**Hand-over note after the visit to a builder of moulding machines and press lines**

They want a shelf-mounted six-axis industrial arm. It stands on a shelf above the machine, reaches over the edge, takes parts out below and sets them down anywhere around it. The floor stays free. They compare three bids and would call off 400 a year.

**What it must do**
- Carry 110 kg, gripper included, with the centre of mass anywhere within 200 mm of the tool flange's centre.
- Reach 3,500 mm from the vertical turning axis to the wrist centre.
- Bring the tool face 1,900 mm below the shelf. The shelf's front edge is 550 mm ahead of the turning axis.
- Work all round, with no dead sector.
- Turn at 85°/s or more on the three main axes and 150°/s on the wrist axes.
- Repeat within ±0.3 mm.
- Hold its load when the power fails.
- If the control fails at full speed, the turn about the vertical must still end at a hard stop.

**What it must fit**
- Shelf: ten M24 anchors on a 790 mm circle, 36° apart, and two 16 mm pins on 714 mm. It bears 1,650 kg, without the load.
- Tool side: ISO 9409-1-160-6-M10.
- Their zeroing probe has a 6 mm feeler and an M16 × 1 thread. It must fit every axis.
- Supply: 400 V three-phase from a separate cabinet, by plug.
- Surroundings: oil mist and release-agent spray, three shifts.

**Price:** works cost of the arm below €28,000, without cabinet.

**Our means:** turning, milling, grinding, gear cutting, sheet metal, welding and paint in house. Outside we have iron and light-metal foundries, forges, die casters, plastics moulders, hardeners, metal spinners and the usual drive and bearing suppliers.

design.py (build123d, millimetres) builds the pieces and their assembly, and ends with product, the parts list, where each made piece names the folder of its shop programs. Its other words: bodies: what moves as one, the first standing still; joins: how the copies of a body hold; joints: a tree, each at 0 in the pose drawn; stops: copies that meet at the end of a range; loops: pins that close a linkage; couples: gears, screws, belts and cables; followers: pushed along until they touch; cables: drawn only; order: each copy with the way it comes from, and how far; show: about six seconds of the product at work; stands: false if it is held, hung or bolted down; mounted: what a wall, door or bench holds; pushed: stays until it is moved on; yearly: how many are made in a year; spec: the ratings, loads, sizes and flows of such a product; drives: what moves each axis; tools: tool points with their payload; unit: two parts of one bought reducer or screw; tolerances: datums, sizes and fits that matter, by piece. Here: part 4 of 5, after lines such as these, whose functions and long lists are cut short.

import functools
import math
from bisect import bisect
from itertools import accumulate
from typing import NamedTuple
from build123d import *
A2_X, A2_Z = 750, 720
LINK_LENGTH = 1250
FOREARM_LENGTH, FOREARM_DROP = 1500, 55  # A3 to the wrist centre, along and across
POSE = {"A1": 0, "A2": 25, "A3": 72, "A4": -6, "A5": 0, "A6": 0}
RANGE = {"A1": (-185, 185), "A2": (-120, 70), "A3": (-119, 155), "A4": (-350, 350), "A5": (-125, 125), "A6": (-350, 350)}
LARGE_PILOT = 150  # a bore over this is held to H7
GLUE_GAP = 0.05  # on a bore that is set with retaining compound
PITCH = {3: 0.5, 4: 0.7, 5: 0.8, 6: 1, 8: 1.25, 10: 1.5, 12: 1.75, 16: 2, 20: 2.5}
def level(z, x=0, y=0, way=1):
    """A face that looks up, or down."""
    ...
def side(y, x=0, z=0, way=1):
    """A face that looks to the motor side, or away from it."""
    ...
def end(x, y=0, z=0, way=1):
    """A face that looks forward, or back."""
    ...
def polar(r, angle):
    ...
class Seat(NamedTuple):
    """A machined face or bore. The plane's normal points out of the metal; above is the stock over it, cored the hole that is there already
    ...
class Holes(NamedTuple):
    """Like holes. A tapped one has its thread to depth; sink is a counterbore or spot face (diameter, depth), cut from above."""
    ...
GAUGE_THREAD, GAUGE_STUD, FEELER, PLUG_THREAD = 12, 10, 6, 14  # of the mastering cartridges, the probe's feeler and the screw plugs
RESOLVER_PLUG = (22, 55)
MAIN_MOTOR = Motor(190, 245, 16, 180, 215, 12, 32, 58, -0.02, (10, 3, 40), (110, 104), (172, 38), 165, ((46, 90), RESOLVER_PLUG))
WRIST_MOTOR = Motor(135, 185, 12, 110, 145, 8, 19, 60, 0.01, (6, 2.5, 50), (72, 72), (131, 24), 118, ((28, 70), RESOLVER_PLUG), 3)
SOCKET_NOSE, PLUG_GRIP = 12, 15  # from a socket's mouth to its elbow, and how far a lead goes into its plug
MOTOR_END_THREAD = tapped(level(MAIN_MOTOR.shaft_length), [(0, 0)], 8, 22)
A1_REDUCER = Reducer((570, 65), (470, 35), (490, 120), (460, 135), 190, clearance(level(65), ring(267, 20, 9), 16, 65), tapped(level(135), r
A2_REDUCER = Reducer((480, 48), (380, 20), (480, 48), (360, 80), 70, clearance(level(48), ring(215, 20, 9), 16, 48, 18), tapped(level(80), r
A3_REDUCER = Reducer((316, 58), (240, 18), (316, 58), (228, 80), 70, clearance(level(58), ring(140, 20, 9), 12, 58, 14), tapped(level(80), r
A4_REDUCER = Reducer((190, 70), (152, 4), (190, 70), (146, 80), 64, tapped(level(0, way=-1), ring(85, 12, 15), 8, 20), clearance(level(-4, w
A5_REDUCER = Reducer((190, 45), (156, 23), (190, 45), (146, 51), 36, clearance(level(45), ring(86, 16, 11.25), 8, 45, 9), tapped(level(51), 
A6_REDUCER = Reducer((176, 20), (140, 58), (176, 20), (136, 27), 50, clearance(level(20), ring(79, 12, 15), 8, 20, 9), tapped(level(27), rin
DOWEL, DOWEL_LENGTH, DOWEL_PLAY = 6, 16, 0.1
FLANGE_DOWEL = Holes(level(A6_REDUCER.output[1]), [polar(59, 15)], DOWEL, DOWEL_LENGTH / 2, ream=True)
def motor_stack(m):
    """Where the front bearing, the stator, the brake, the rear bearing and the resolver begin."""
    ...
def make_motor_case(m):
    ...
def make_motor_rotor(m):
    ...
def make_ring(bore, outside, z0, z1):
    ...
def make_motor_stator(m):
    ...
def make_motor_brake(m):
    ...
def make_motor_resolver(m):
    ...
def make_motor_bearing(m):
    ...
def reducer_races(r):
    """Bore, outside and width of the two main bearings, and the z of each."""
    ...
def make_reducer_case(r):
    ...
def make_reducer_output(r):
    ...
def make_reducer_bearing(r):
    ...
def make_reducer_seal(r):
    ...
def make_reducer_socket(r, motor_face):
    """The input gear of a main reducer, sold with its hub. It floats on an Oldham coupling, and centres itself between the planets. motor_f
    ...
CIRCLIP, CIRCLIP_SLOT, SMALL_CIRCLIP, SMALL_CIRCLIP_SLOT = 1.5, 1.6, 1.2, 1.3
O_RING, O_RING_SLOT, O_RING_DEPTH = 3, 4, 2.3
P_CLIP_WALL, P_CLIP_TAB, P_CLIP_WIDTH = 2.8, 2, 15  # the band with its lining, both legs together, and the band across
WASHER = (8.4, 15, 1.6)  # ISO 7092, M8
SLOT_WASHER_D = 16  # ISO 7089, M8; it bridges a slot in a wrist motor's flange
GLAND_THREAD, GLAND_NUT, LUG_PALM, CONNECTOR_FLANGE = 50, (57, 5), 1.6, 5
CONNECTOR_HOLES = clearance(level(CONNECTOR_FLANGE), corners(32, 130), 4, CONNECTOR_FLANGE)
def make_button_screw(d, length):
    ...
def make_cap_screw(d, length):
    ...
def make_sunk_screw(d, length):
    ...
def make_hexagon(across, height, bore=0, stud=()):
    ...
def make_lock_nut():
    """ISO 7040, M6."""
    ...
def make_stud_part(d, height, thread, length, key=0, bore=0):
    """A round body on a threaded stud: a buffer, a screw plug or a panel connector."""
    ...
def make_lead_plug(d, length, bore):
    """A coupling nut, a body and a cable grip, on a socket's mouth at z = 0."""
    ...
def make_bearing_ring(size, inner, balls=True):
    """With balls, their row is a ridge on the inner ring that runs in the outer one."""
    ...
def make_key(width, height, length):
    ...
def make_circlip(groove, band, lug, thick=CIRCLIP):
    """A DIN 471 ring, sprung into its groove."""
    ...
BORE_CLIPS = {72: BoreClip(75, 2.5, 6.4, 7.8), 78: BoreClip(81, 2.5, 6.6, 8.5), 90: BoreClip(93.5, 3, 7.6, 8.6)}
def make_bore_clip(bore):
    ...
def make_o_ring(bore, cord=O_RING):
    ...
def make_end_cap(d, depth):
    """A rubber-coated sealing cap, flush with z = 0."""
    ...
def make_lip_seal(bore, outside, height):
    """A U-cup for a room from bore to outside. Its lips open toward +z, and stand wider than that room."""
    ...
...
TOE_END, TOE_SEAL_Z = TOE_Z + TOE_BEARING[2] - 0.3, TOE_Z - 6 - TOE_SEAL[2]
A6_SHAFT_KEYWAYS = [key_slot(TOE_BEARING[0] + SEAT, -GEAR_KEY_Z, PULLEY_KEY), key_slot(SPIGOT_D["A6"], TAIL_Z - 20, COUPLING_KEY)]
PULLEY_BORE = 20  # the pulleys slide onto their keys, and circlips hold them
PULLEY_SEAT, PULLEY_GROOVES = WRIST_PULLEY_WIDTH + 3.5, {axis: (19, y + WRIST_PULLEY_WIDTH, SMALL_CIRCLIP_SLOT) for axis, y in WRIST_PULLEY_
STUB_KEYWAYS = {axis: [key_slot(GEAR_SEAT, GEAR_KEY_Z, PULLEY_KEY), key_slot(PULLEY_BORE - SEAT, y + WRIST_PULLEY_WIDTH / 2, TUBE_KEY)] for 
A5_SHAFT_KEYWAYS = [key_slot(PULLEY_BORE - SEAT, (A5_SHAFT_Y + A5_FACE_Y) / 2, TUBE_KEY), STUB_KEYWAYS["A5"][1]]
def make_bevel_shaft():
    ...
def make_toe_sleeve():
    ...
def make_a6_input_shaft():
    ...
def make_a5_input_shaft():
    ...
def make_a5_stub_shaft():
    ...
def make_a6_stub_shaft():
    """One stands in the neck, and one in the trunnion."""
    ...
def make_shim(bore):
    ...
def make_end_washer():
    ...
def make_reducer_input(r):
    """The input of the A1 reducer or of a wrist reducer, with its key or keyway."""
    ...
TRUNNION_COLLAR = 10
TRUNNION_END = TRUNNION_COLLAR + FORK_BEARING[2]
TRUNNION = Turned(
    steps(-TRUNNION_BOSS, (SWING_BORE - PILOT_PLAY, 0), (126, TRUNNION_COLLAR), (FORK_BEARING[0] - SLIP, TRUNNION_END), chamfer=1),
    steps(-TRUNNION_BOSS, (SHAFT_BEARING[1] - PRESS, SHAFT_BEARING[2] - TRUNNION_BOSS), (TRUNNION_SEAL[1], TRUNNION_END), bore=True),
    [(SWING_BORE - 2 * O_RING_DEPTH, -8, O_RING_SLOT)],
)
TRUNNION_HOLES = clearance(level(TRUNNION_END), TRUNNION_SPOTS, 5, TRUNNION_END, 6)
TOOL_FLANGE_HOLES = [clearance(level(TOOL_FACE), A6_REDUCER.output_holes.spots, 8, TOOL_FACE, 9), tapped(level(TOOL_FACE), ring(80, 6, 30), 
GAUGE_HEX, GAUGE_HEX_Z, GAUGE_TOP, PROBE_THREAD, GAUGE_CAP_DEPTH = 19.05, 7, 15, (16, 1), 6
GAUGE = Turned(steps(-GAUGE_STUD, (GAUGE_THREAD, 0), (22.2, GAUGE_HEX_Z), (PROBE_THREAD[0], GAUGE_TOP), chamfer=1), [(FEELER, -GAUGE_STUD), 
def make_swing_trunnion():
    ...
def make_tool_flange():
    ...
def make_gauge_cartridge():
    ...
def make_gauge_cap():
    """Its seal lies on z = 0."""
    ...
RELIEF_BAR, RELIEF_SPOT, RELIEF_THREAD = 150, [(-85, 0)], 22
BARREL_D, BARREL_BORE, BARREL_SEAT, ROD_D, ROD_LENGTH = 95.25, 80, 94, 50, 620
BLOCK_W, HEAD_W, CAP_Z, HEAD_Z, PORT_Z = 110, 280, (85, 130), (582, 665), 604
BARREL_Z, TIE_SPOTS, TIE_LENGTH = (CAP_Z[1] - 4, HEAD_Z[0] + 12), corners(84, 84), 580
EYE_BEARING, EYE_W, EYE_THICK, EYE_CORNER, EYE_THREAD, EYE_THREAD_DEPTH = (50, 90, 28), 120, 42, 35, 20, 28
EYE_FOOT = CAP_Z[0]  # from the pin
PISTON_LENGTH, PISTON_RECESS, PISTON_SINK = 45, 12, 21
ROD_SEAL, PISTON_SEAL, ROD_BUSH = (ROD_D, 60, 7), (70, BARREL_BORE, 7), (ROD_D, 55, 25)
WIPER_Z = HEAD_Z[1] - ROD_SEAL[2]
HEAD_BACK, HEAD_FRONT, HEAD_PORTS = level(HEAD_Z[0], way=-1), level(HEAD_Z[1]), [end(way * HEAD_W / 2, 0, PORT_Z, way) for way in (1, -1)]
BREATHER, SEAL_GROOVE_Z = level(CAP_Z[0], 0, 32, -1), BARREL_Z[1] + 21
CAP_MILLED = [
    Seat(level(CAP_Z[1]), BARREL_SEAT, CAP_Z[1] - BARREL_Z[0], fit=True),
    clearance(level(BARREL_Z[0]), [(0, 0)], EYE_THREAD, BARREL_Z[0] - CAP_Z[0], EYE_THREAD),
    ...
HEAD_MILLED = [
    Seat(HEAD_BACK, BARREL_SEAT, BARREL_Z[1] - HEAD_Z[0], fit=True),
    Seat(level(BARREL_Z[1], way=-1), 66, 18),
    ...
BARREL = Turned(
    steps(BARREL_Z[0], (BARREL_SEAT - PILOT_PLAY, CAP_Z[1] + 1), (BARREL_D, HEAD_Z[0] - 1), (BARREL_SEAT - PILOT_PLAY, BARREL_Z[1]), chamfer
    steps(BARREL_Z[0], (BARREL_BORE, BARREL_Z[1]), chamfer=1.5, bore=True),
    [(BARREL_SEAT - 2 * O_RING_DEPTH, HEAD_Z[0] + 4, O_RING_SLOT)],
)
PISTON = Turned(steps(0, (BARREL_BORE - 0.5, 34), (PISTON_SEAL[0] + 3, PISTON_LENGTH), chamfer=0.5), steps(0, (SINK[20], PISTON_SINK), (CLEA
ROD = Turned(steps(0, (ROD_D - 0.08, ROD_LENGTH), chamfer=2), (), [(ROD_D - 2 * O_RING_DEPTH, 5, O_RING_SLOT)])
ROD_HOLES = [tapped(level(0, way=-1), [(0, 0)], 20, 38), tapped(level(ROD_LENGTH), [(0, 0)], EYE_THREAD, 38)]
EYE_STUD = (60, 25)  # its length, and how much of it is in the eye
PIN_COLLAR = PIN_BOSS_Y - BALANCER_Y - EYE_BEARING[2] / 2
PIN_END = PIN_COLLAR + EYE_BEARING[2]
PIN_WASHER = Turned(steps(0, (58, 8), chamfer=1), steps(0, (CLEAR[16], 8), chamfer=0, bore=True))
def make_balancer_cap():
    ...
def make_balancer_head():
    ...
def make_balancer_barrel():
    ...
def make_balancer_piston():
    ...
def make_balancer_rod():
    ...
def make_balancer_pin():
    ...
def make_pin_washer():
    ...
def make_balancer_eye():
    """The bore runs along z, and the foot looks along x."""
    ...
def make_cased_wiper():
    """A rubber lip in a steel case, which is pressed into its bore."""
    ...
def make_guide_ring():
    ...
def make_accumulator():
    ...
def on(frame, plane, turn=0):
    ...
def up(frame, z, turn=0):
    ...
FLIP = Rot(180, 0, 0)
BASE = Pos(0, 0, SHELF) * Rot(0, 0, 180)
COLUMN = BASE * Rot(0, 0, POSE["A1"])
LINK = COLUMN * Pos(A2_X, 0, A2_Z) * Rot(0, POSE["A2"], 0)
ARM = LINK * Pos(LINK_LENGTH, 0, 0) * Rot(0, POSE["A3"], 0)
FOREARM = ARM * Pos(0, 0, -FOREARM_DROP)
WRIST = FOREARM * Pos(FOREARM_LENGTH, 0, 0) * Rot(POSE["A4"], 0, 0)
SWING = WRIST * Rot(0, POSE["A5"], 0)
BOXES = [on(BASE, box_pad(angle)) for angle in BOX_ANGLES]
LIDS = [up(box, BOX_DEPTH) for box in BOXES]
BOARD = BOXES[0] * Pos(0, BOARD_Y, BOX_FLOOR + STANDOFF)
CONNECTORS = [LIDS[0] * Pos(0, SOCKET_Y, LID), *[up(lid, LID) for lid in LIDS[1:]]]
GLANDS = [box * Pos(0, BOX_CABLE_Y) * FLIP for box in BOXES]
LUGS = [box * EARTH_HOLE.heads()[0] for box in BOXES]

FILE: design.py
GUARDS = [up(BASE, FOOT_HEIGHT, angle) for angle in GUARD_ANGLES]
POST = BASE * Pos(*ZERO_POST_AT, ZERO_POST_TOP - ZERO_POST_HEIGHT)
STOP = up(BASE, STOP_Z)
STOP_COVER_AT = up(STOP, STOP_HEIGHT)
SLIDER_AT = up(STOP_COVER_AT, -STOP_WAY_DEPTH)
STOP_BUFFERS = [on(SLIDER_AT, holes.plane) for holes in SLIDER_HOLES]
BUNDLE_CLIPS_AT = [on(BASE, holes.plane) for holes in BUNDLE_CLIP_HOLES]
HOLDER = COLUMN * Pos(0, HOLDER_Y, GEAR_DECK_Z)
TRUNK_CLIP_AT = on(HOLDER, HOLDER_EYE.plane)
EXTENSION = on(FOREARM, end(ARM_END_X))
A4_HOUSING = up(EXTENSION, EXTENSION_LENGTH)

A4_SEAT_X = ARM_END_X + EXTENSION_LENGTH + A4_WALL[1]
CASE = {"A1": up(BASE, A1_SEAT_Z), "A2": on(COLUMN, side(0, A2_X, A2_Z, -1)), "A3": on(ARM, side(A3_FACE_Y, way=-1)), "A4": on(FOREARM, end(A4_SEAT_X)), "A5": on(SWING, side(A5_SEAT_Y)), "A6": on(SWING, end(NOSE_X))}
OUTPUT = {
    "A1": up(COLUMN, A1_SEAT_Z),
    "A2": on(LINK, side(0, way=-1)),
    "A3": on(LINK, side(A3_FACE_Y, LINK_LENGTH, way=-1)),
    "A4": on(WRIST, end(A4_SEAT_X - FOREARM_LENGTH)),
    "A5": on(WRIST, side(A5_SEAT_Y)),
    "A6": up(CASE["A6"], 0, POSE["A6"]),
}
REDUCERS = dict(zip(POSE, (A1_REDUCER, A2_REDUCER, A3_REDUCER, A4_REDUCER, A5_REDUCER, A6_REDUCER)))
RACES = {axis: [up(CASE[axis], z) for z in reducer_races(r)[3]] for axis, r in REDUCERS.items()}
CENTRE = up(OUTPUT["A1"], A1_INPUT_TOP)
FLANGE = up(OUTPUT["A6"], A6_REDUCER.output[1])

# The three shafts of the forearm stand at the wrist's angle; their belts run up to A4's motor and down to A5's.
BELT_WAY, REAR_PHASE = {"A4": 90, "A5": -90}, POSE["A4"] - 90
SHAFT = {"A4": on(FOREARM, end(0), POSE["A4"]), "A5": on(FOREARM, end(0), POSE["A4"] - 180), "A6": on(FOREARM, end(0), POSE["A4"])}
MAIN_MOTORS = [on(COLUMN, level(A1_MOTOR_Z, A1_MOTOR_X, way=-1)), on(COLUMN, side(A2_MOTOR_Y, A2_X, A2_Z, -1), 90), on(ARM, side(A3_MOTOR_Y, way=-1))]
MAIN_ROTORS = [up(MAIN_MOTORS[0], 0, 180 / A1_PINION_TEETH), up(MAIN_MOTORS[1], 0, -90), MAIN_MOTORS[2]]
WRIST_MOTORS = [on(ARM, end(PLATE_X, 0, z), 180) for z in WRIST_MOTOR_Z.values()]
WRIST_ROTORS = [*[on(ARM, end(PLATE_X, 0, WRIST_MOTOR_Z[axis]), way + REAR_PHASE + math.degrees(MOTOR_PITCH / pitch_radius(REAR_TEETH))) for axis, way in BELT_WAY.items()], up(SHAFT["A6"], PLATE_X)]
LEAD_PLUGS = [[on(at, m.socket(k)) for m, motors in ((MAIN_MOTOR, MAIN_MOTORS), (WRIST_MOTOR, WRIST_MOTORS)) for at in motors] for k in (0, 1)]
APEX = {axis: up(SHAFT[axis], FOREARM_LENGTH + x) for axis, x in APEX_X.items()}
STUB = {axis: on(WRIST, side(0, x, 0, STUB_WAY[axis]), MITRE_PHASE) for axis, x in APEX_X.items()}
# A belt is as long as its teeth, so the pulley at the axis stands a little off the angle of the stub's.
PULLEY_TURN = {axis: MITRE_PHASE + math.degrees(x / pitch_radius(WRIST_TEETH)) for axis, x in APEX_X.items()}
A5_INPUT, CROSS = [on(WRIST, side(0, way=way), PULLEY_TURN[axis]) for axis, way in STUB_WAY.items()]
STUBS = [*STUB.values(), CROSS]
A6_INPUT = on(SWING, end(0), MITRE_PHASE - PULLEY_TURN["A6"])
TRUNNION_AT = on(SWING, side(SWING_FAR_Y, way=-1))
IDLERS_AT = [on(WRIST, face) for face in IDLERS.values()]
FAR_COVER_AT = on(WRIST, FAR_FACE)
STEADY = up(SHAFT["A6"], STEADY_X)
NECK_SEAL_AT = up(APEX["A5"], BEVEL_BEARING_Z + SHAFT_BEARING[2])
STUB_SEALS = [up(stub, y) * FLIP for stub, y in zip(STUBS, (STUB_BOSS_Y[1], -FAR_FACE_Y, TRUNNION_END - SWING_FAR_Y))]
HUB_CLIP = up(SHAFT["A4"], HUB_BEARING_X) * FLIP
DOWELS = [at * holes.places(-holes.depth)[0] for at, holes in ((ARM, ARM_MILLED[-1]), (EXTENSION, EXTENSION_DOWELS[1]), (OUTPUT["A6"], FLANGE_DOWEL))]

PINS = [on(COLUMN, side(PIN_BOSS_Y, *BALANCER_PIVOT, -1)), on(LINK, side(PIN_BOSS_Y, *BALANCER_EYE, -1))]
PIVOT, EYE = [up(pin, PIN_BOSS_Y - BALANCER_Y).position for pin in PINS]
CYLINDER = Plane(PIVOT, PINS[0].z_axis.direction.cross(EYE - PIVOT), EYE - PIVOT).location
ROD_Z = (EYE - PIVOT).length - EYE_FOOT - ROD_LENGTH
PISTON_Z = ROD_Z + PISTON_RECESS - PISTON_LENGTH
EYES = [Plane(at, other - at, PINS[0].z_axis.direction).location for at, other in ((PIVOT, EYE), (EYE, PIVOT))]

GAUGES = [on(frame, face) for frame, face in ((COLUMN, A1_GAUGE), (COLUMN, A2_GAUGE), (LINK, LINK_GAUGES[0].plane), (WRIST, A4_GAUGE), (WRIST, A5_GAUGE), (SWING, A6_GAUGE))]
BUFFERS = [*[on(COLUMN, face) for face in A2_BUFFERS], *[on(ARM, face) for face in A3_BUFFERS]]
A1_BREATHER, *PLUGS = [frame * port.heads()[0] for frame, port in ((COLUMN, A1_FILLER), (COLUMN, A1_DRAIN), (WRIST, WRIST_FILLER), (SWING, SWING_FILLER), (WRIST, WRIST_DRAIN), (SWING, SWING_DRAIN))]
FILL_COUPLING, PRESSURE_GAUGE = [on(CYLINDER, port) for port in HEAD_PORTS]
RELIEF_VALVE = on(CYLINDER, HEAD_FRONT) * Pos(*RELIEF_SPOT[0])
CLIPS = [COLUMN * COLUMN_CLIP.heads()[0], ARM * CLIP_HOLE.heads()[0]]
RIGHT_MITRES, LEFT_MITRES = [APEX["A6"], A6_INPUT * FLIP], [stub * FLIP for stub in STUBS]
END_WASHERS = [up(gear, -MITRE_TOE) for gear in LEFT_MITRES + RIGHT_MITRES]
STUB_KEYS = [[stub * slot.seat() for slot in STUB_KEYWAYS[axis]] for stub, axis in zip(STUBS, ("A5", "A6", "A6"))]
GEAR_KEYS = [*[keys[0] for keys in STUB_KEYS], APEX["A5"] * BEVEL_KEYWAYS[0].seat(), APEX["A6"] * A6_SHAFT_KEYWAYS[0].seat(), A6_INPUT * STUB_KEYWAYS["A6"][0].seat()]
PULLEY_KEYS = [SHAFT[axis] * slots[0].seat() for axis, slots in HUB_KEYWAYS.items()]
TUBE_KEYS = [*[SHAFT[axis] * slots[1].seat() for axis, slots in HUB_KEYWAYS.items()], *[keys[1] for keys in STUB_KEYS], *[A5_INPUT * slot.seat() for slot in A5_SHAFT_KEYWAYS]]
COUPLING_KEYS = [APEX["A5"] * BEVEL_KEYWAYS[1].seat(), APEX["A6"] * A6_SHAFT_KEYWAYS[1].seat()]
SHAFT_BEARINGS = [up(APEX["A5"], BEVEL_BEARING_Z), *[up(stub, STUB_BEARING_Y) for stub in STUBS]]
SHAFT_CLIPS = [up(APEX["A5"], BEVEL_BEARING_Z - CIRCLIP), *[up(stub, STUB_CLIP_Y) for stub in STUBS]]
PULLEY_CLIPS = [up(frame, PULLEY_GROOVES[axis][1]) for axis, frame in (*STUB.items(), ("A6", CROSS), ("A5", A5_INPUT))]


class Screws(NamedTuple):
    body: str | tuple  # or one for each screw
    d: int
    length: int
    places: list
    standard: str = "ISO4762"
    finish: str = "blackened steel"

    def shape(self):
        return {"ISO4762": make_cap_screw, "ISO7380": make_button_screw, "ISO10642": make_sunk_screw}[self.standard](self.d, self.length)


def heads(holes, *frames):
    return [frame * at for frame in frames for at in holes.heads()]


ORANGE = "#e4601a paint"
WASHERS = {"Extension": heads(EXTENSION_HOLES[0], EXTENSION), "Wrist": heads(EXTENSION_HOLES[1], EXTENSION), "A4 case": heads(A4_HOUSING_HOLES[1], A4_HOUSING), "Wrist motor": heads(WRIST_MOTOR, *WRIST_MOTORS)}  # hardened, under the heads that bear on aluminium
ON_WASHERS = {name: [up(at, WASHER[2]) for at in places] for name, places in WASHERS.items()}
SCREWS = {  # class 10.9, and 12.9 on the reducers
    "Guard screw": Screws("base", 6, 12, heads(GUARD_HOLES, *GUARDS), "ISO7380", "zinc steel"),
    "Box screw": Screws("base", 6, 20, heads(BOX_HOLES, *BOXES)),
    "Earth screw": Screws("base", 6, 20, [up(lug, LUG_PALM) for lug in LUGS], finish="zinc steel"),
    "Connector screw": Screws("base", 4, 14, heads(CONNECTOR_HOLES, *CONNECTORS[1:])),
    "Lid screw": Screws("base", 4, 12, heads(LID_HOLES, *LIDS)),
    "Board screw": Screws("base", 3, 6, [BOARD * Pos(x, y, BOARD_THICK) for x, y in BOARD_HOLES]),
    "A1 case screw": Screws("base", 16, 100, [at for k, at in enumerate(heads(A1_REDUCER.case_holes, CASE["A1"])) if k not in STOP_SCREWS]),
    "Stop screw": Screws("base", 16, 130, heads(STOP_HOLES, STOP)),
    "Stop cover screw, thread lock": Screws("base", 10, 30, heads(STOP_COVER_HOLES, STOP_COVER_AT), "ISO7380"),
    "Bundle clip screw": Screws("base", 6, 12, [up(at, P_CLIP_TAB) for at in BUNDLE_CLIPS_AT], finish="zinc steel"),
    "Centre gear screw, thread lock": Screws("A1 input", 8, 35, heads(CENTRE_GEAR_HOLES, CENTRE)),
    "A1 shaft screw, thread lock": Screws("A1 rotor", 8, 40, [up(MAIN_ROTORS[0], SOCKET_SCREW_Z)]),
    "A2 shaft screw, thread lock": Screws("A2 rotor", 8, 40, [up(MAIN_ROTORS[1], SOCKET_SCREW_Z)]),
    "A3 shaft screw, thread lock": Screws("A3 rotor", 8, 40, [up(MAIN_ROTORS[2], SOCKET_SCREW_Z)]),
    "A1 output screw": Screws("column", 16, 60, heads(A1_OUTPUT_HOLES, COLUMN)),
    "A1 motor screw": Screws("column", 12, 35, heads(MAIN_MOTOR, MAIN_MOTORS[0])),
    "A2 motor screw": Screws("column", 12, 35, heads(MAIN_MOTOR, MAIN_MOTORS[1])),
    "A2 case screw": Screws("column", 16, 60, heads(A2_REDUCER.case_holes, CASE["A2"])),
    "Column clip screw": Screws("column", 6, 12, [up(CLIPS[0], 3)], "ISO7380", "zinc steel"),
    "Bracket screw": Screws("column", 6, 12, heads(HOLDER_HOLES, HOLDER), finish="zinc steel"),
    "Trunk clip screw": Screws("column", 6, 16, [up(TRUNK_CLIP_AT, P_CLIP_TAB)], finish="zinc steel"),
    "A2 hub screw": Screws("link arm", 16, 55, heads(LINK_HUB_HOLES[0], LINK)),
    "A3 hub screw": Screws("link arm", 16, 55, heads(LINK_HUB_HOLES[1], LINK)),
    "Piston screw, thread lock": Screws("balancer rod", 20, 45, [up(CYLINDER, PISTON_Z + PISTON_SINK) * FLIP]),
    "Eye screw, thread lock": Screws("balancer", EYE_THREAD, 45, heads(CAP_MILLED[1], CYLINDER)),
    "Column pin screw, thread lock": Screws("column", 16, 110, [up(PINS[0], PIN_END + PIN_WASHER.outside[-1][1])]),
    "Link pin screw, thread lock": Screws("link arm", 16, 110, [up(PINS[1], PIN_END + PIN_WASHER.outside[-1][1])]),
    "A3 case screw": Screws("arm", 12, 70, heads(A3_REDUCER.case_holes, CASE["A3"])),
    "A3 motor screw": Screws("arm", 12, 40, heads(MAIN_MOTOR, MAIN_MOTORS[2])),
    "Wrist motor screw": Screws("arm", 8, 30, ON_WASHERS["Wrist motor"]),
    "Arm clip screw": Screws("arm", 6, 12, [up(CLIPS[1], 3)], "ISO7380", "zinc steel"),
    "Extension screw": Screws("arm", 8, 35, ON_WASHERS["Extension"], finish=ORANGE),
    "Wrist screw": Screws("arm", 8, 65, ON_WASHERS["Wrist"], finish=ORANGE),
    "A4 case screw": Screws("arm", 8, 30, ON_WASHERS["A4 case"]),
    "A4 output screw": Screws("wrist", 10, 90, heads(A4_REDUCER.output_holes, OUTPUT["A4"])),
    "A5 output screw, thread lock": Screws("wrist", 10, 30, heads(A5_OUTPUT_HOLES, WRIST)),
    "Idler screw, thread lock": Screws("wrist", 8, 35, heads(IDLER_HOLE, *IDLERS_AT)),
    "Gear screw, thread lock": Screws(("A5 stub", "A6 stub", "cross shaft", "A6 shaft", "A6 input"), END_SCREW, 12, [up(at, END_WASHER[1]) for at in END_WASHERS], "ISO10642"),
    "Wrist cover screw": Screws("wrist", 5, 12, heads(COVER_HOLES[0], WRIST), finish=ORANGE),
    "Wrist boss screw": Screws("wrist", 5, 35, heads(COVER_HOLES[1], WRIST), finish=ORANGE),
    "Far cover screw": Screws("wrist", 5, 14, heads(FAR_COVER_HOLES, FAR_COVER_AT), finish=ORANGE),
    "A5 case screw": Screws("swing", 8, 50, heads(A5_REDUCER.case_holes, CASE["A5"])),
    "A6 case screw": Screws("swing", 8, 25, heads(A6_REDUCER.case_holes, CASE["A6"])),
    "Trunnion screw, thread lock": Screws("swing", 5, 30, heads(TRUNNION_HOLES, TRUNNION_AT)),
    "Flange screw, thread lock": Screws("flange", 8, 25, heads(TOOL_FLANGE_HOLES[0], FLANGE)),
}


def screws(name):
    return [at * SCREWS[name].shape() for at in SCREWS[name].places]


def wrist_belt(axis):
    x, way = APEX_X[axis], STUB_WAY[axis]
    return on(WRIST, side(way * WRIST_PULLEY_Y[axis], x, 0, way)) * make_belt(WRIST_TEETH, WRIST_BELT, -x, MITRE_PHASE, IDLERS[axis].origin.X + IDLER_THROW - x, IDLER_LIFT[axis])


def several(piece, places):
    return [at * piece for at in places]


if __name__ == "__main__":
    assembly = Compound(children=[
        BASE * make_base_frame(),  # Base frame-1
        *several(make_base_guard(), GUARDS),  # Base guard
        POST * make_zero_post(),  # Zero post-1
        STOP * make_stop_housing(),  # Stop housing-1
        SLIDER_AT * make_stop_slider(),  # Stop slider-1
        *several(make_stop_buffer(), STOP_BUFFERS),  # Stop buffer
        STOP_COVER_AT * make_stop_cover(),  # Stop cover-1
        BUNDLE_CLIPS_AT[0] * make_p_clip(BUNDLE_CLIPS[0]),  # Data bundle clip-1
        BUNDLE_CLIPS_AT[1] * make_p_clip(BUNDLE_CLIPS[1]),  # Motor bundle clip-1
        BUNDLE_CLIPS_AT[2] * make_p_clip(BUNDLE_CLIPS[2]),  # Wrist bundle clip-1
        *several(make_junction_box(), BOXES),  # Junction box
        *several(make_cable_gland(), GLANDS),  # Cable gland
        *several(make_hexagon(*GLAND_NUT, GLAND_THREAD), [up(gland, -BOX_FLOOR - GLAND_NUT[1]) for gland in GLANDS]),  # Gland nut
        *several(make_cable_lug(), LUGS),  # Earth lug
        *several(make_lid_seal(), [up(lid, LID_CORD / 2 - LID_GROOVE[1]) for lid in LIDS]),  # Lid seal
        LIDS[0] * make_data_lid(),  # Data lid-1
        *several(make_motor_lid(), LIDS[1:]),  # Motor lid
        BOARD * make_resolver_board(),  # Resolver board-1
        *several(make_hexagon(5.5, STANDOFF, 3, (3, 6)), [BOARD * Pos(x, y, -STANDOFF) for x, y in BOARD_HOLES]),  # Standoff
        CONNECTORS[0] * make_stud_part(42, 32, SOCKET_THREAD, 14, bore=32),  # Data connector-1
        up(CONNECTORS[0], -LID - 6) * make_hexagon(38, 6, SOCKET_THREAD),  # Data connector nut-1
        CONNECTORS[1] * make_motor_connector(),  # Motor connector-1
        CONNECTORS[2] * make_motor_connector(),  # Wrist motor connector-1
        *several(make_hexagon(7, 3.2, 4), [lid * Pos(x, y, -3.2) for lid in LIDS[1:] for x, y in CONNECTOR_HOLES.spots]),  # Motor connector nut
        COLUMN * make_rotating_column(),  # Rotating column-1
        COLUMN * make_guard_tube(),  # Guard tube-1
        COLUMN * make_harness_liner(),  # Harness liner-1
        HOLDER * make_harness_bracket(),  # Harness bracket-1
        TRUNK_CLIP_AT * make_p_clip(TRUNK_CLIP),  # Trunk clip-1
        up(TRUNK_CLIP_AT, -HOLDER_SHEET) * FLIP * make_lock_nut(),  # Trunk clip nut-1
        up(COLUMN, TUBE_SEAL_Z) * make_lip_seal(*TUBE_SEAL),  # Guard tube seal-1
        CENTRE * make_centre_gear(),  # Centre gear-1
        MAIN_ROTORS[0] * make_a1_pinion(),  # A1 pinion-1
        LINK * make_link_arm(),  # Link arm-1
        ARM * make_arm_housing(),  # Arm housing-1
        on(ARM, ARM_CAP) * make_end_cap(ARM_CAP_D, 10),  # Arm cap-1
        *several(make_hose_clip(HOSE_D, CLIP_FOOT), CLIPS),  # Hose clip
        *several(make_hose_strap(HOSE_D, CLIP_FOOT), CLIPS),  # Hose strap
        EXTENSION * make_arm_extension(),  # Arm extension-1
        A4_HOUSING * make_a4_housing(),  # A4 housing-1
        *several(make_ring(0, DOWEL, 0, DOWEL_LENGTH), DOWELS),  # Dowel
        *several(make_ring(*WASHER[:2], 0, WASHER[2]), WASHERS["Extension"] + WASHERS["Wrist"]),  # Flange washer
        *several(make_ring(*WASHER[:2], 0, WASHER[2]), WASHERS["A4 case"]),  # A4 case washer
        WRIST * make_wrist_body(),  # Wrist body-1
        WRIST * make_wrist_cover(),  # Wrist cover-1
        *several(make_ring(0, DOWEL_HOLES.d, 0, 16), [WRIST * at for at in DOWEL_HOLES.places(-DOWEL_HOLES.depth)]),  # Cover dowel
        FAR_COVER_AT * make_far_cover(),  # Far cover-1
        SWING * make_swing_housing(),  # Swing housing-1
        TRUNNION_AT * make_swing_trunnion(),  # Swing trunnion-1
        up(TRUNNION_AT, TRUNNION.grooves[0][1] + O_RING_SLOT / 2) * make_o_ring(79),  # Trunnion seal-1
        up(TRUNNION_AT, TRUNNION_COLLAR) * make_bearing_ring(FORK_BEARING, False),  # Fork bearing outer-1
        up(TRUNNION_AT, TRUNNION_COLLAR) * make_bearing_ring(FORK_BEARING, True),  # Fork bearing inner-1
        *several(make_end_cap(A2_REDUCER.hollow, 7), [up(OUTPUT[axis], REDUCERS[axis].output[1]) for axis in ("A2", "A3")]),  # Hub cap
        FLANGE * make_tool_flange(),  # Tool flange-1
        *several(make_gauge_cartridge(), GAUGES),  # Gauge cartridge
        *several(make_gauge_cap(), [up(at, GAUGE_TOP) for at in GAUGES]),  # Gauge cap
        *several(make_stud_part(40, BUFFER_HEIGHT, 8, 16), BUFFERS),  # Buffer
        *several(make_stud_part(25, 10, 6, 8), [on(WRIST, face) for face in A5_BUFFERS]),  # Wrist buffer

        *several(make_stud_part(19, 4, PLUG_THREAD, 12, key=6), PLUGS),  # Screw plug
        A1_BREATHER * make_hexagon(17, 16, 0, (PLUG_THREAD, 10)),  # Gear breather-1
        # motors
        *several(make_motor_case(MAIN_MOTOR), MAIN_MOTORS),  # Main motor case
        *several(make_motor_stator(MAIN_MOTOR), MAIN_MOTORS),  # Main motor stator
        *several(make_motor_brake(MAIN_MOTOR), MAIN_MOTORS),  # Main motor brake
        *several(make_motor_resolver(MAIN_MOTOR), MAIN_MOTORS),  # Main motor resolver
        *several(make_motor_bearing(MAIN_MOTOR), [up(at, z) for at in MAIN_MOTORS for z in motor_stack(MAIN_MOTOR)[::3]]),  # Main motor bearing
        *several(make_motor_rotor(MAIN_MOTOR), MAIN_ROTORS),  # Main motor rotor
        *several(make_motor_case(WRIST_MOTOR), WRIST_MOTORS),  # Wrist motor case
        *several(make_motor_stator(WRIST_MOTOR), WRIST_MOTORS),  # Wrist motor stator
        *several(make_motor_brake(WRIST_MOTOR), WRIST_MOTORS),  # Wrist motor brake
        *several(make_motor_resolver(WRIST_MOTOR), WRIST_MOTORS),  # Wrist motor resolver
        *several(make_motor_bearing(WRIST_MOTOR), [up(at, z) for at in WRIST_MOTORS for z in motor_stack(WRIST_MOTOR)[::3]]),  # Wrist motor bearing
        *several(make_motor_rotor(WRIST_MOTOR), WRIST_ROTORS),  # Wrist motor rotor
        *several(make_ring(WASHER[0], SLOT_WASHER_D, 0, WASHER[2]), WASHERS["Wrist motor"]),  # Wrist motor washer
        *several(make_lead_plug(*MAIN_MOTOR.plugs[0], 14.5), LEAD_PLUGS[0][:3]),  # Power plug
        *several(make_lead_plug(*WRIST_MOTOR.plugs[0], 11.5), LEAD_PLUGS[0][3:]),  # Wrist power plug
        *several(make_lead_plug(*RESOLVER_PLUG, 7), LEAD_PLUGS[1]),  # Resolver plug
        # reducers
        CASE["A1"] * make_reducer_case(A1_REDUCER),  # A1 reducer case-1
        CASE["A1"] * make_reducer_seal(A1_REDUCER),  # A1 reducer seal-1
        *several(make_reducer_bearing(A1_REDUCER), RACES["A1"]),  # A1 reducer bearing
        OUTPUT["A1"] * make_reducer_output(A1_REDUCER),  # A1 reducer output-1
        OUTPUT["A1"] * make_reducer_input(A1_REDUCER),  # A1 reducer input-1
        CASE["A2"] * make_reducer_case(A2_REDUCER),  # A2 reducer case-1
        CASE["A2"] * make_reducer_seal(A2_REDUCER),  # A2 reducer seal-1
        *several(make_reducer_bearing(A2_REDUCER), RACES["A2"]),  # A2 reducer bearing
        OUTPUT["A2"] * make_reducer_output(A2_REDUCER),  # A2 reducer output-1
        CASE["A2"] * make_reducer_socket(A2_REDUCER, -A2_MOTOR_Y),  # A2 reducer input-1
        CASE["A3"] * make_reducer_case(A3_REDUCER),  # A3 reducer case-1
        CASE["A3"] * make_reducer_seal(A3_REDUCER),  # A3 reducer seal-1
        *several(make_reducer_bearing(A3_REDUCER), RACES["A3"]),  # A3 reducer bearing
        OUTPUT["A3"] * make_reducer_output(A3_REDUCER),  # A3 reducer output-1
        CASE["A3"] * make_reducer_socket(A3_REDUCER, A3_FACE_Y - A3_MOTOR_Y),  # A3 reducer input-1
        CASE["A4"] * make_reducer_case(A4_REDUCER),  # A4 reducer case-1
        CASE["A4"] * make_reducer_seal(A4_REDUCER),  # A4 reducer seal-1
        *several(make_reducer_bearing(A4_REDUCER), RACES["A4"]),  # A4 reducer bearing
        OUTPUT["A4"] * make_reducer_output(A4_REDUCER),  # A4 reducer output-1
        OUTPUT["A4"] * make_reducer_input(A4_REDUCER),  # A4 reducer input-1
        CASE["A5"] * make_reducer_case(A5_REDUCER),  # A5 reducer case-1
        CASE["A5"] * make_reducer_seal(A5_REDUCER),  # A5 reducer seal-1
        *several(make_reducer_bearing(A5_REDUCER), RACES["A5"]),  # A5 reducer bearing
        OUTPUT["A5"] * make_reducer_output(A5_REDUCER),  # A5 reducer output-1
        up(A5_INPUT, A5_SEAT_Y) * make_reducer_input(A5_REDUCER),  # A5 reducer input-1
        CASE["A6"] * make_reducer_case(A6_REDUCER),  # A6 reducer case-1
        CASE["A6"] * make_reducer_seal(A6_REDUCER),  # A6 reducer seal-1
        *several(make_reducer_bearing(A6_REDUCER), RACES["A6"]),  # A6 reducer bearing
        OUTPUT["A6"] * make_reducer_output(A6_REDUCER),  # A6 reducer output-1
        up(A6_INPUT, NOSE_X) * make_reducer_input(A6_REDUCER),  # A6 reducer input-1
        # the drive from the elbow to the wrist
        *several(make_pulley(REAR_TEETH, PULLEY_WIDTH, WRIST_MOTOR.shaft + GLUE_GAP, keyway_depth=2.8), [up(at, x - PLATE_X) for at, x in zip(WRIST_ROTORS, REAR_PULLEY_X.values())]),  # Motor pulley
        *several(make_belt(REAR_TEETH, REAR_BELT, MOTOR_PITCH, REAR_PHASE), [on(FOREARM, end(x), BELT_WAY[axis]) for axis, x in REAR_PULLEY_X.items()]),  # Rear belt
        up(SHAFT["A4"], REAR_PULLEY_X["A4"]) * make_pulley(REAR_TEETH, PULLEY_WIDTH, HUB_BEARING[0] + GLUE_GAP, 90, (63, PULLEY_WIDTH, HUB_BEARING_X - REAR_PULLEY_X["A4"])),  # A4 hub pulley-1
        up(SHAFT["A5"], REAR_PULLEY_X["A5"]) * make_pulley(REAR_TEETH, PULLEY_WIDTH, INNER_HUB_BEARING[0] + GLUE_GAP, 90, (39, PULLEY_WIDTH, PULLEY_WIDTH + PULLEY_HUB)),  # A5 hub pulley-1
        SHAFT["A4"] * make_a4_hub(),  # A4 hub-1
        SHAFT["A5"] * make_a5_hub(),  # A5 hub-1
        up(SHAFT["A4"], HUB_BEARING_X) * make_bearing_ring(HUB_BEARING, False),  # A4 hub bearing outer-1
        up(SHAFT["A4"], HUB_BEARING_X) * make_bearing_ring(HUB_BEARING, True),  # A4 hub bearing inner-1
        HUB_CLIP * make_bore_clip(HUB_BEARING[1]),  # Hub circlip-1
        up(SHAFT["A5"], INNER_BEARING_X) * make_bearing_ring(INNER_HUB_BEARING, False),  # A5 hub bearing outer-1
        up(SHAFT["A5"], INNER_BEARING_X) * make_bearing_ring(INNER_HUB_BEARING, True),  # A5 hub bearing inner-1
        SHAFT["A4"] * make_a4_tube(),  # A4 tube-1
        SHAFT["A5"] * make_a5_tube(),  # A5 tube-1
        SHAFT["A6"] * make_a6_tube(),  # A6 tube-1
        up(SHAFT["A4"], TUBES["A4"][2]) * make_a4_key_sleeve(),  # A4 key sleeve-1
        up(SHAFT["A5"], TUBES["A5"][2]) * make_a5_key_sleeve(),  # A5 key sleeve-1
        up(SHAFT["A6"], TUBES["A6"][2]) * make_a6_key_sleeve(),  # A6 key sleeve-1
        STEADY * make_inner_bush(),  # Inner bush-1
        *several(make_o_ring(*STEADY_RING), [up(STEADY, z + width / 2) for _, z, width in STEADY_BUSH.grooves]),  # Steady ring
        STEADY * make_bearing_ring(STEADY_BEARING, False),  # Steady bearing outer-1
        STEADY * make_bearing_ring(STEADY_BEARING, True),  # Steady bearing inner-1
        # the drive in the wrist
        APEX["A5"] * make_bevel_shaft(),  # Bevel shaft-1
        APEX["A5"] * make_toe_sleeve(),  # Toe sleeve-1
        APEX["A6"] * make_a6_input_shaft(),  # A6 input shaft-1
        A5_INPUT * make_a5_input_shaft(),  # A5 input shaft-1
        STUB["A5"] * make_a5_stub_shaft(),  # A5 stub shaft-1
        *several(make_a6_stub_shaft(), STUBS[1:]),  # A6 stub shaft
        *several(make_mitre_gear(-1), LEFT_MITRES),  # Mitre gear
        *several(make_mitre_gear(1), RIGHT_MITRES),  # Right mitre gear
        APEX["A5"] * make_mitre_gear(1, HOLLOW_MITRE_BORE),  # Hollow mitre gear-1
        *several(make_shim(MITRE_BORE), LEFT_MITRES + RIGHT_MITRES),  # Gear shim
        APEX["A5"] * make_shim(HOLLOW_MITRE_BORE),  # Hollow gear shim-1
        *several(make_end_washer(), END_WASHERS),  # End washer
        *several(make_pulley(WRIST_TEETH, WRIST_PULLEY_WIDTH, PULLEY_BORE + SEAT, 74), [up(STUB[axis], y) for axis, y in WRIST_PULLEY_Y.items()]),  # Stub pulley
        up(CROSS, WRIST_PULLEY_Y["A6"]) * make_pulley(WRIST_TEETH, WRIST_PULLEY_WIDTH, PULLEY_BORE + SEAT),  # Cross pulley-1
        up(A5_INPUT, WRIST_PULLEY_Y["A5"]) * make_pulley(WRIST_TEETH, WRIST_PULLEY_WIDTH, PULLEY_BORE + SEAT),  # A5 input pulley-1
        *several(make_circlip(PULLEY_GROOVES["A6"][0], 2.6, 4, SMALL_CIRCLIP), PULLEY_CLIPS),  # Pulley circlip
        wrist_belt("A5"),  # A5 belt-1
        wrist_belt("A6"),  # A6 belt-1
        *several(make_belt_idler(), IDLERS_AT),  # Belt idler
        *several(make_bearing_ring(SHAFT_BEARING, False), SHAFT_BEARINGS),  # Shaft bearing outer
        *several(make_bearing_ring(SHAFT_BEARING, True), SHAFT_BEARINGS),  # Shaft bearing inner
        *several(make_circlip(CIRCLIP_GROOVE, 3.9, 5.6), SHAFT_CLIPS),  # Shaft circlip
        *several(make_bore_clip(SHAFT_BEARING[1]), [up(stub, STUB_CLIP_Y) for stub in STUB.values()]),  # Stub circlip
        up(APEX["A5"], TOE_Z) * make_bearing_ring(TOE_BEARING, False, False),  # Toe bearing outer-1
        up(APEX["A5"], TOE_Z) * make_bearing_ring(TOE_BEARING, True, False),  # Toe bearing inner-1
        up(APEX["A5"], TOE_Z) * make_bearing_ring(NECK_BEARING, False),  # Neck bearing outer-1
        up(APEX["A5"], TOE_Z) * make_bearing_ring(NECK_BEARING, True),  # Neck bearing inner-1
        NECK_SEAL_AT * make_ring(*SEAL_SPACER),  # Seal spacer-1
        up(NECK_SEAL_AT, SEAL_SPACER[3]) * make_lip_seal(*NECK_SEAL),  # Neck seal-1
        up(APEX["A5"], TOE_SEAL_Z) * make_lip_seal(*TOE_SEAL),  # Toe seal-1
        *several(make_lip_seal(*STUB_SEAL), STUB_SEALS[:2]),  # Stub seal
        STUB_SEALS[2] * make_lip_seal(*TRUNNION_SEAL),  # Cross shaft seal-1
        up(APEX["A5"], BEVEL_END) * make_bearing_ring(TAIL_BEARING, False),  # Tail bearing outer-1
        up(APEX["A5"], BEVEL_END) * make_bearing_ring(TAIL_BEARING, True),  # Tail bearing inner-1
        *several(make_key(*PULLEY_KEY[:3]), GEAR_KEYS),  # Gear key
        *several(make_key(*PULLEY_KEY[:3]), PULLEY_KEYS),  # Pulley key
        *several(make_key(*TUBE_KEY[:3]), TUBE_KEYS),  # Tube key
        *several(make_key(*COUPLING_KEY[:3]), COUPLING_KEYS),  # Coupling key
        # counterbalance
        CYLINDER * make_balancer_cap(),  # Balancer cap-1
        CYLINDER * make_balancer_barrel(),  # Balancer barrel-1
        up(CYLINDER, BARREL.grooves[0][1] + O_RING_SLOT / 2) * make_o_ring(89),  # Barrel seal-1
        CYLINDER * make_balancer_head(),  # Balancer head-1
        up(CYLINDER, SEAL_GROOVE_Z + ROD_SEAL[2] + 1) * FLIP * make_lip_seal(*ROD_SEAL),  # Rod seal-1
        up(CYLINDER, WIPER_Z - ROD_BUSH[2]) * make_ring(*ROD_BUSH[:2], 0, ROD_BUSH[2]),  # Rod bush-1
        up(CYLINDER, WIPER_Z) * make_cased_wiper(),  # Rod wiper-1
        PRESSURE_GAUGE * make_stud_part(40, 28, PLUG_THREAD, 12),  # Pressure gauge-1
        FILL_COUPLING * make_stud_part(22, 36, PLUG_THREAD, 12),  # Fill coupling-1
        RELIEF_VALVE * make_hexagon(27, 52, 0, (RELIEF_THREAD, 14)),  # Relief valve-1
        on(CYLINDER, BREATHER) * make_hexagon(13, 10, 0, (10, 7)),  # Breather-1
        *several(make_ring(0, 12, -TIE_LENGTH, 0), [CYLINDER * Pos(x, y, HEAD_Z[1] + 16) for x, y in TIE_SPOTS]),  # Tie rod
        *several(make_hexagon(18, 10.8, 12), [CYLINDER * Pos(x, y, HEAD_Z[1]) for x, y in TIE_SPOTS]),  # Tie nut
        *several(make_accumulator(), heads(HEAD_MILLED[5], CYLINDER)),  # Accumulator
        up(CYLINDER, PISTON_Z) * make_balancer_piston(),  # Balancer piston-1
        up(CYLINDER, PISTON_Z + PISTON.grooves[0][1]) * make_lip_seal(*PISTON_SEAL),  # Piston seal-1
        up(CYLINDER, PISTON_Z + PISTON.grooves[1][1]) * make_guide_ring(),  # Guide ring-1
        up(CYLINDER, ROD_Z) * make_balancer_rod(),  # Balancer rod-1
        up(CYLINDER, ROD_Z + ROD.grooves[0][1] + O_RING_SLOT / 2) * make_o_ring(45),  # Spigot seal-1
        *several(make_balancer_eye(), EYES),  # Balancer eye
        up(CYLINDER, ROD_Z + ROD_LENGTH + EYE_STUD[1]) * make_ring(0, EYE_THREAD, -EYE_STUD[0], 0),  # Eye stud, thread lock-1
        *several(make_bearing_ring(EYE_BEARING, False), [up(pin, PIN_COLLAR) for pin in PINS]),  # Eye bearing outer
        *several(make_bearing_ring(EYE_BEARING, True), [up(pin, PIN_COLLAR) for pin in PINS]),  # Eye bearing inner
        *several(make_bore_clip(EYE_BEARING[1]), [up(eye, EYE_BEARING[2] / 2) for eye in EYES]),  # Eye circlip
        *several(make_balancer_pin(), PINS),  # Balancer pin
        *several(make_pin_washer(), [up(pin, PIN_END) for pin in PINS]),  # Pin washer
        # screws
        *screws("Guard screw"),  # Guard screw
        *screws("Box screw"),  # Box screw
        *screws("Earth screw"),  # Earth screw
        *screws("Connector screw"),  # Connector screw
        *screws("Lid screw"),  # Lid screw
        *screws("Board screw"),  # Board screw
        *screws("A1 case screw"),  # A1 case screw
        *screws("Stop screw"),  # Stop screw
        *screws("Stop cover screw, thread lock"),  # Stop cover screw, thread lock
        *screws("Bundle clip screw"),  # Bundle clip screw
        *screws("Centre gear screw, thread lock"),  # Centre gear screw, thread lock
        *screws("A1 shaft screw, thread lock"),  # A1 shaft screw, thread lock
        *screws("A2 shaft screw, thread lock"),  # A2 shaft screw, thread lock
        *screws("A3 shaft screw, thread lock"),  # A3 shaft screw, thread lock
        *screws("A1 output screw"),  # A1 output screw
        *screws("A1 motor screw"),  # A1 motor screw
        *screws("A2 motor screw"),  # A2 motor screw
        *screws("A2 case screw"),  # A2 case screw
        *screws("Column clip screw"),  # Column clip screw
        *screws("Bracket screw"),  # Bracket screw
        *screws("Trunk clip screw"),  # Trunk clip screw
        *screws("A2 hub screw"),  # A2 hub screw
        *screws("A3 hub screw"),  # A3 hub screw
        *screws("Piston screw, thread lock"),  # Piston screw, thread lock
        *screws("Eye screw, thread lock"),  # Eye screw, thread lock
        *screws("Column pin screw, thread lock"),  # Column pin screw, thread lock
        *screws("Link pin screw, thread lock"),  # Link pin screw, thread lock
        *screws("A3 case screw"),  # A3 case screw
        *screws("A3 motor screw"),  # A3 motor screw
        *screws("Wrist motor screw"),  # Wrist motor screw
        *screws("Arm clip screw"),  # Arm clip screw
        *screws("Extension screw"),  # Extension screw
        *screws("Wrist screw"),  # Wrist screw
        *screws("A4 case screw"),  # A4 case screw
        *screws("A4 output screw"),  # A4 output screw
        *screws("A5 output screw, thread lock"),  # A5 output screw, thread lock
        *screws("Idler screw, thread lock"),  # Idler screw, thread lock
        *screws("Gear screw, thread lock"),  # Gear screw, thread lock
        *screws("Wrist cover screw"),  # Wrist cover screw
        *screws("Wrist boss screw"),  # Wrist boss screw
        *screws("Far cover screw"),  # Far cover screw
        *screws("A5 case screw"),  # A5 case screw
        *screws("A6 case screw"),  # A6 case screw
        *screws("Trunnion screw, thread lock"),  # Trunnion screw, thread lock
        *screws("Flange screw, thread lock"),  # Flange screw, thread lock
    ])


# ================================================================ the product
def made(material, finish, *names, threads=()):
    return {name: {"folder": name.lower().replace(" ", "_"), "material": material, "finish": finish, **({"threads": list(threads)} if threads else {})} for name in names}


def bought(name, material, finish, grams, threads=(), **more):
    return {"bought": name, "material": material, "finish": finish, "grams": grams, **({"threads": list(threads)} if threads else {}), **more}


def male(d, pitch, z0, z1):
    return [{"male": True, "d": d, "pitch": pitch, "from": [0, 0, z0], "to": [0, 0, z1]}]


def female(d, pitch, z0, z1):
    return [{**male(d, pitch, z0, z1)[0], "male": False}]


def threads_of(*features):
    return [thread for holes in features if isinstance(holes, Holes) and holes.tap for thread in holes.threads()]


def motor_pieces(kind, m, name, grams, shaft_threads=()):
    threads = {"case": threads_of(m.socket_thread(0), m.socket_thread(1)), "rotor": shaft_threads}
    parts = {"case": ("aluminium", "black paint"), "stator": ("copper", "copper"), "brake": ("steel", "blackened steel"), "resolver": ("steel", "steel"), "bearing": ("bearing steel", "steel"), "rotor": ("steel", "steel")}
    return {f"{kind} motor {part}": bought(name, *look, g, threads.get(part, ())) for (part, look), g in zip(parts.items(), grams)}


def reducer_pieces(axis, rated, finish, grams):
    r = REDUCERS[axis]
    name = f"cycloidal reducer {r.ratio}:1, {rated} N m, {r.flange[0]} across, with main bearings" + " and floating input gear" * (axis in ("A2", "A3"))
    parts = {"case": ("steel", finish, threads_of(r.case_holes)), "output": ("steel", "blackened steel", threads_of(r.output_holes)), "input": ("steel", "steel", threads_of({"A1": A1_INPUT_HOLES, "A6": A6_INPUT_THREAD}.get(axis))), "bearing": ("bearing steel", "steel", ()), "seal": ("rubber NBR", "black rubber", ())}
    return {f"{axis} reducer {part}": bought(name, material, look, g, threads) for (part, (material, look, threads)), g in zip(parts.items(), grams)}


def bearing_pieces(kind, name, grams):
    return {f"{kind} bearing {ring}": {"bought": name} if not grams else bought(name, "bearing steel", "steel", round(grams * share)) for ring, share in (("outer", 0.65), ("inner", 0.35))}


def pulley(teeth, width, bore, grams):
    return bought(f"timing pulley AT10, {teeth} teeth, {width} mm belt, bore {bore}, keyway", "steel C45", "blackened steel", grams)


def belt(teeth, width, centres):
    count = belt_teeth(teeth, centres)
    return bought(f"timing belt AT10, {width} wide, endless, steel cords, {count * BELT_PITCH} long, {count} teeth", "polyurethane rubber", "black rubber", round(0.063 * width * count), flexible=True)


def mitre(hand, bore, grams):
    return bought(f"spiral mitre gear, module {MITRE_MODULE}, {MITRE_TEETH} teeth, {hand} hand, case-hardened 60 HRC, teeth ground, bore {bore}, keyway", GEAR_STEEL, "steel", grams)


def bore_clip(bore, grams):
    size = BORE_CLIPS[bore]
    return bought(f"bore circlip DIN 472 {bore} x {size.thick}, groove {size.groove} x {size.thick + 0.15}", "spring steel", "blackened spring steel", grams, flexible=True)


def shaft_seal(size):
    return bought("rotary shaft seal {} x {} x {}, FKM, with garter spring".format(*size), "rubber FKM", "brown rubber", round(0.0009 * (size[1] ** 2 - size[0] ** 2) * size[2], 1))


def p_clip(d):
    return bought(f"rubber-lined P-clip DIN 3016, {d} mm, band {P_CLIP_WIDTH}, for M6", "steel, EPDM lining", "zinc steel", round(0.6 * d + 5))


def wall(seat):
    return point(seat.plane.location, seat.d / 2, 0, -0.7 * seat.depth)


def registers(features, *positions):
    """The large pilots of a casting are held to H7, and the first with its face is the datum. They come in pairs: the pilot of a reducer, which is a datum too, and that of its motor, held in place to it."""
    seats = [seat for seat in features if isinstance(seat, Seat) and seat.fit and seat.d > LARGE_PILOT]
    held = [{"at": wall(seat), "size": "H7"} for seat in seats]
    for feature, position in zip(held[1::2], positions):
        feature["position"] = position
    return {"general": "ISO 2768-mK", "datums": [point(seats[0].plane.location, seats[0].d / 2 + 5, 0, 0), *map(wall, seats[: 2 * max(len(positions), 1) : 2])], "features": held}


def gear_seats(face, *seats):
    """The bores that fix the apexes of the mitre gears are held in place to a reducer's face and pilot; the shims take up the rest."""
    return {"general": "ISO 2768-mK", "datums": [point(face.location, 0, 55, 0), wall(seats[0])], "features": [{"at": wall(seat), "position": 0.08} for seat in seats[1:]]}


def copies(name, count, first=1):
    return [f"{name}-{k}" for k in range(first, first + count)]


def one(*names):
    """Copies; a name without a number is the first."""
    return [name if name.rpartition("-")[2].isdigit() else f"{name}-1" for name in names]


def motor(axis, moving=True):
    kind, k = ("Main", int(axis[1])) if axis < "A4" else ("Wrist", int(axis[1]) - 3)
    return [f"{kind} motor {part}-{k}" for part in ("case", "stator", "brake", "resolver", "rotor")[: 4 + moving]] + copies(f"{kind} motor bearing", 2, 2 * k - 1)


def reducer(axis, moving=True):
    return one(*[f"{axis} reducer {part}" for part in ("case", "seal", "output", "input")[: 2 + 2 * moving]]) + copies(f"{axis} reducer bearing", 2)


def bearing(kind, k=1):
    return [f"{kind} bearing outer-{k}", f"{kind} bearing inner-{k}"]


def point(frame, *at):
    return [round(v, 3) for v in (frame * Pos(*at)).position]


def way(frame, *along):
    return [round(v, 6) for v in (frame * Pos(*along)).position - frame.position]


def hinge(name, carrier, body, frame, axis=(0, 0, 1)):
    limits = {"range": [limit - POSE[name] for limit in RANGE[name]]} if name in RANGE else {}
    return {"name": name, "type": "hinge", "on": carrier, "moves": body, "at": point(frame, 0, 0, 0), "axis": way(frame, *axis), **limits}


def put(names, frame, travel, along=(0, 0, 1)):
    return {"put": [name if name[0] == "@" else one(name)[0] for name in ([names] if isinstance(names, str) else names)], "from": way(frame, *along), "travel": travel}


def pull(names, frame, travel):
    """It comes from behind its frame."""
    return put(names, frame, travel, (0, 0, -1))


def mesh(name, frame, travel):
    """A spiral gear winds into its mate."""
    return {**put(name, frame, travel), "lead": MITRE_LEAD, "at": point(frame, 0, 0, 0)}


def screw(name, first=1, count=0, travel=0):
    s = SCREWS[name]
    return put(copies(name, count or len(s.places), first), s.places[first - 1], travel or s.length + 5)


def screw_from_side(name, holes, washer):
    """Screws between two flanges come in one by one from the side, each after its washer; washer: the number of the first."""
    s = SCREWS[name]
    return [{"put": [copy], "path": [way(at, 0, 0, lift), way(at, x / 2, y / 2, 0)]} for k, (at, (x, y)) in enumerate(zip(s.places, holes.spots)) for copy, lift in ((f"Flange washer-{washer + k}", 5), (f"{name}-{k + 1}", s.length + 5))]


def gear_steps(k, key, gear):
    """A mitre gear goes over its key onto its shim, and is clamped there."""
    at = END_WASHERS[k - 1]
    return put(f"Gear shim-{k}", at, 25), put(f"Gear key-{key}", GEAR_KEYS[key - 1], 30), put(gear, at, 30), put(f"End washer-{k}", at, 10), screw("Gear screw, thread lock", k, 1)


def stub_steps(k, shaft):
    """Gear, bearing and keys go onto a stub shaft."""
    at = STUBS[k - 1]
    return shaft, *gear_steps(k, k, f"Mitre gear-{k}"), put(bearing("Shaft", k + 1), at, 110), put(f"Shaft circlip-{k + 1}", at, 85), put(f"Tube key-{k + 2}", TUBE_KEYS[k + 1], 35)


def gauge_steps(*numbers):
    return [put(f"{name}-{k}", GAUGES[k - 1], 20) for k in numbers for name in ("Gauge cartridge", "Gauge cap")]


def plug_steps(*numbers):
    return [put(f"Screw plug-{k}", PLUGS[k - 1], 20) for k in numbers]


def belt_steps(k, axis, plain, frame, clip):
    """The belt lies slack in its flanged pulley, and slides on with it; then the idler goes in and takes up the slack."""
    return (
        put(plain, frame, 45),
        put(f"Pulley circlip-{clip}", frame, 10),
        group(f"{axis} belt", f"Stub pulley-{k}", {"put": [f"{axis} belt-1"], "in_place": "threaded"}),
        put(f"@{axis} belt", frame, 45),
        put(f"Pulley circlip-{k}", frame, 10),
        put(f"Belt idler-{k}", frame, 50),
        screw("Idler screw, thread lock", k, 1),
    )


def group(name, first, *steps):
    return {"group": name, "steps": [{"put": one(*first) if isinstance(first, list) else one(first)}, *steps]}


def stations(legs):
    """Each leg is a body, its frame, and points in that frame."""
    return [(body, Vector(point(frame, *p))) for body, frame, *points in legs for p in points]


def laid(d, stops):
    return {"d": d, "finish": "black rubber", "through": [[body, [round(v, 3) for v in p], [round(v, 4) for v in u.normalized()]] for body, p, u in stops]}

def wire(d, *legs):
    """A fine-stranded wire in a junction box, which passes through the points."""
    stops = stations(legs)
    chords = [(q - p) / (q - p).dot(q - p) for (_, p), (_, q) in zip(stops, stops[1:])]
    return laid(d, [(*stop, a + b) for stop, a, b in zip(stops, chords[:1] + chords, chords + chords[-1:])])


def cable(d, *legs):
    """A cable that runs straight from point to point, and rounds each corner with its least radius."""
    spots, r = stations(legs), CABLE_BEND * d
    ways = [(q - p).normalized() for (_, p), (_, q) in zip(spots, spots[1:])]
    stops = [(*spots[0], ways[0])]
    for (body, p), u, v in zip(spots[1:], ways, ways[1:]):
        turn, inward = u.get_angle(v), u.cross(v).cross(u).normalized()
        start, count = p - u * (r * math.tan(math.radians(turn / 2))), math.ceil(turn / 23)
        for c, s in (polar(1, turn * k / count) for k in range(count + 1)):
            at = start + (u * s + inward * (1 - c)) * r
            if (at - stops[-1][1]).length > d / 8:
                stops.append((body, at, u * c + inward * s))
    return laid(d, [*stops, (*spots[-1], ways[-1])])


def into_board(x, y):
    return "base", BOARD, (x, y - 16, 26), (x, y, 16), (x, y, PLUG_HEIGHT)


def into_plug(body, frame, m, k, corner):
    """corner: how far behind the plug the lead's last corner lies."""
    return body, on(frame, m.socket(k)), (0, 0, m.plugs[k][1] + corner), (0, 0, m.plugs[k][1] - PLUG_GRIP)


def trunk(k):
    """A bundle's way from its box, through its clip and up the liner, where it lies against the rim of the trunk clip."""
    d, start = BUNDLES[k], BOX_DEPTH + LID - 14 if k else BOX_FLOOR + STANDOFF
    x, y = polar((TRUNK_CLIP - d) / 2, BOX_ANGLES[1] + 120 * (k - 1))
    z = HARNESS[2] + y
    return cable(d, ("base", BOXES[k], (0, BOX_CABLE_Y, start)), ("base", BUNDLE_CLIPS_AT[k], p_clip_middle(BUNDLE_CLIPS[k])), ("base", BASE, (x, y, 32)), ("column", COLUMN, (x, y, z + 14), (85 + x, HARNESS[1] - 5, z), HARNESS))


IRON, ALLOY, SHAFT_STEEL, GEAR_STEEL = "ductile iron", "aluminium A356", "alloy steel 42CrMo4", "case-hardening steel 16MnCr5"
TORQUE = {"A1": (4900, 12000), "A2": (5700, 15000), "A3": (4900, 12000), "A4": (1050, 2100), "A5": (1050, 2100), "A6": (700, 1500)}  # rated and peak; estimates
PIECES = {
    **made(IRON, ORANGE, "Base frame", threads=threads_of(BASE_MILLED[6])),
    **made(IRON, ORANGE, "Link arm", threads=threads_of(*LINK_GAUGES)),
    **made(IRON, ORANGE, "Rotating column", threads=threads_of(*COLUMN_GAUGES)),
    **made(IRON, ORANGE, "Wrist body", threads=threads_of(*WRIST_GAUGES)),
    **made(IRON, ORANGE, "Swing housing", threads=threads_of(*SWING_GAUGES)),
    **made(ALLOY, ORANGE, "Arm housing", "Arm extension", "A4 housing", "Far cover"),
    **made("steel DC01", "black paint", "Base guard"),
    **made("aluminium 6061-T6", "black paint", "Junction box"),
    **made("aluminium 5052-H32", "black paint", "Data lid", "Motor lid"),
    **made(ALLOY, ORANGE, "Wrist cover", threads=threads_of(*COVER_GAUGES)),
    **made("FR4", "green", "Resolver board"),
    **made(GEAR_STEEL, "steel", "Centre gear", "A1 pinion"),
    **made(SHAFT_STEEL, "steel", "A4 hub", "A5 hub", "A5 input shaft", "A6 input shaft", "A5 stub shaft", "A6 stub shaft", "Bevel shaft", "Toe sleeve", "Swing trunnion", "Balancer pin"),
    **made(SHAFT_STEEL, "blackened steel", "Tool flange", "Stop slider", "Pin washer"),
    **made("steel C45", "steel", "Guard tube"),
    **made("structural steel S355", "steel", "A4 tube", "A5 tube", "A6 tube", "A4 key sleeve", "A5 key sleeve", "A6 key sleeve"),
    **made("mild steel S235", "black paint", "Harness bracket"),
    **made("structural steel S355", "black paint", "Balancer head", "Balancer barrel", "Balancer eye", "Stop housing", "Stop cover"),
    **made("structural steel S355", "black paint", "Balancer cap", threads=threads_of(*CAP_MILLED)),
    **made(IRON, "steel", "Balancer piston"),
    **made("free-cutting steel 11SMnPb30", "blackened steel", "Zero post", threads=male(10, PITCH[10], ZERO_POST.grooves[0][1], ZERO_POST.outside[0][1])),
    **made("steel C45", "chrome", "Balancer rod", threads=threads_of(*ROD_HOLES)),
    **made("aluminium 6061-T6", "aluminium", "Inner bush"),
    **made("acetal (POM)", "black plastic", "Harness liner"),
    **made("free-cutting steel 11SMnPb30", "blackened steel", "Gauge cartridge", threads=male(GAUGE_THREAD, PITCH[GAUGE_THREAD], GAUGE.grooves[0][1], -GAUGE_STUD) + male(*PROBE_THREAD, sum(GAUGE.grooves[1][1:]), GAUGE_TOP)),
    **motor_pieces("Main", MAIN_MOTOR, "AC servomotor 400 V, 36 N m, 3000 rpm, with 24 V spring-applied brake of 60 N m and resolver", (6500, 8500, 3500, 250, 160, 7500), threads_of(MOTOR_END_THREAD)),
    **motor_pieces("Wrist", WRIST_MOTOR, "AC servomotor 400 V, 12 N m, 3000 rpm, with 24 V brake of 14 N m and resolver", (3300, 3300, 1900, 200, 120, 2700)),
    **reducer_pieces("A1", TORQUE["A1"][0], "black paint", (48000, 94000, 12000, 2200, 70)),
    **reducer_pieces("A2", TORQUE["A2"][0], "black paint", (28000, 70000, 2500, 550, 30)),
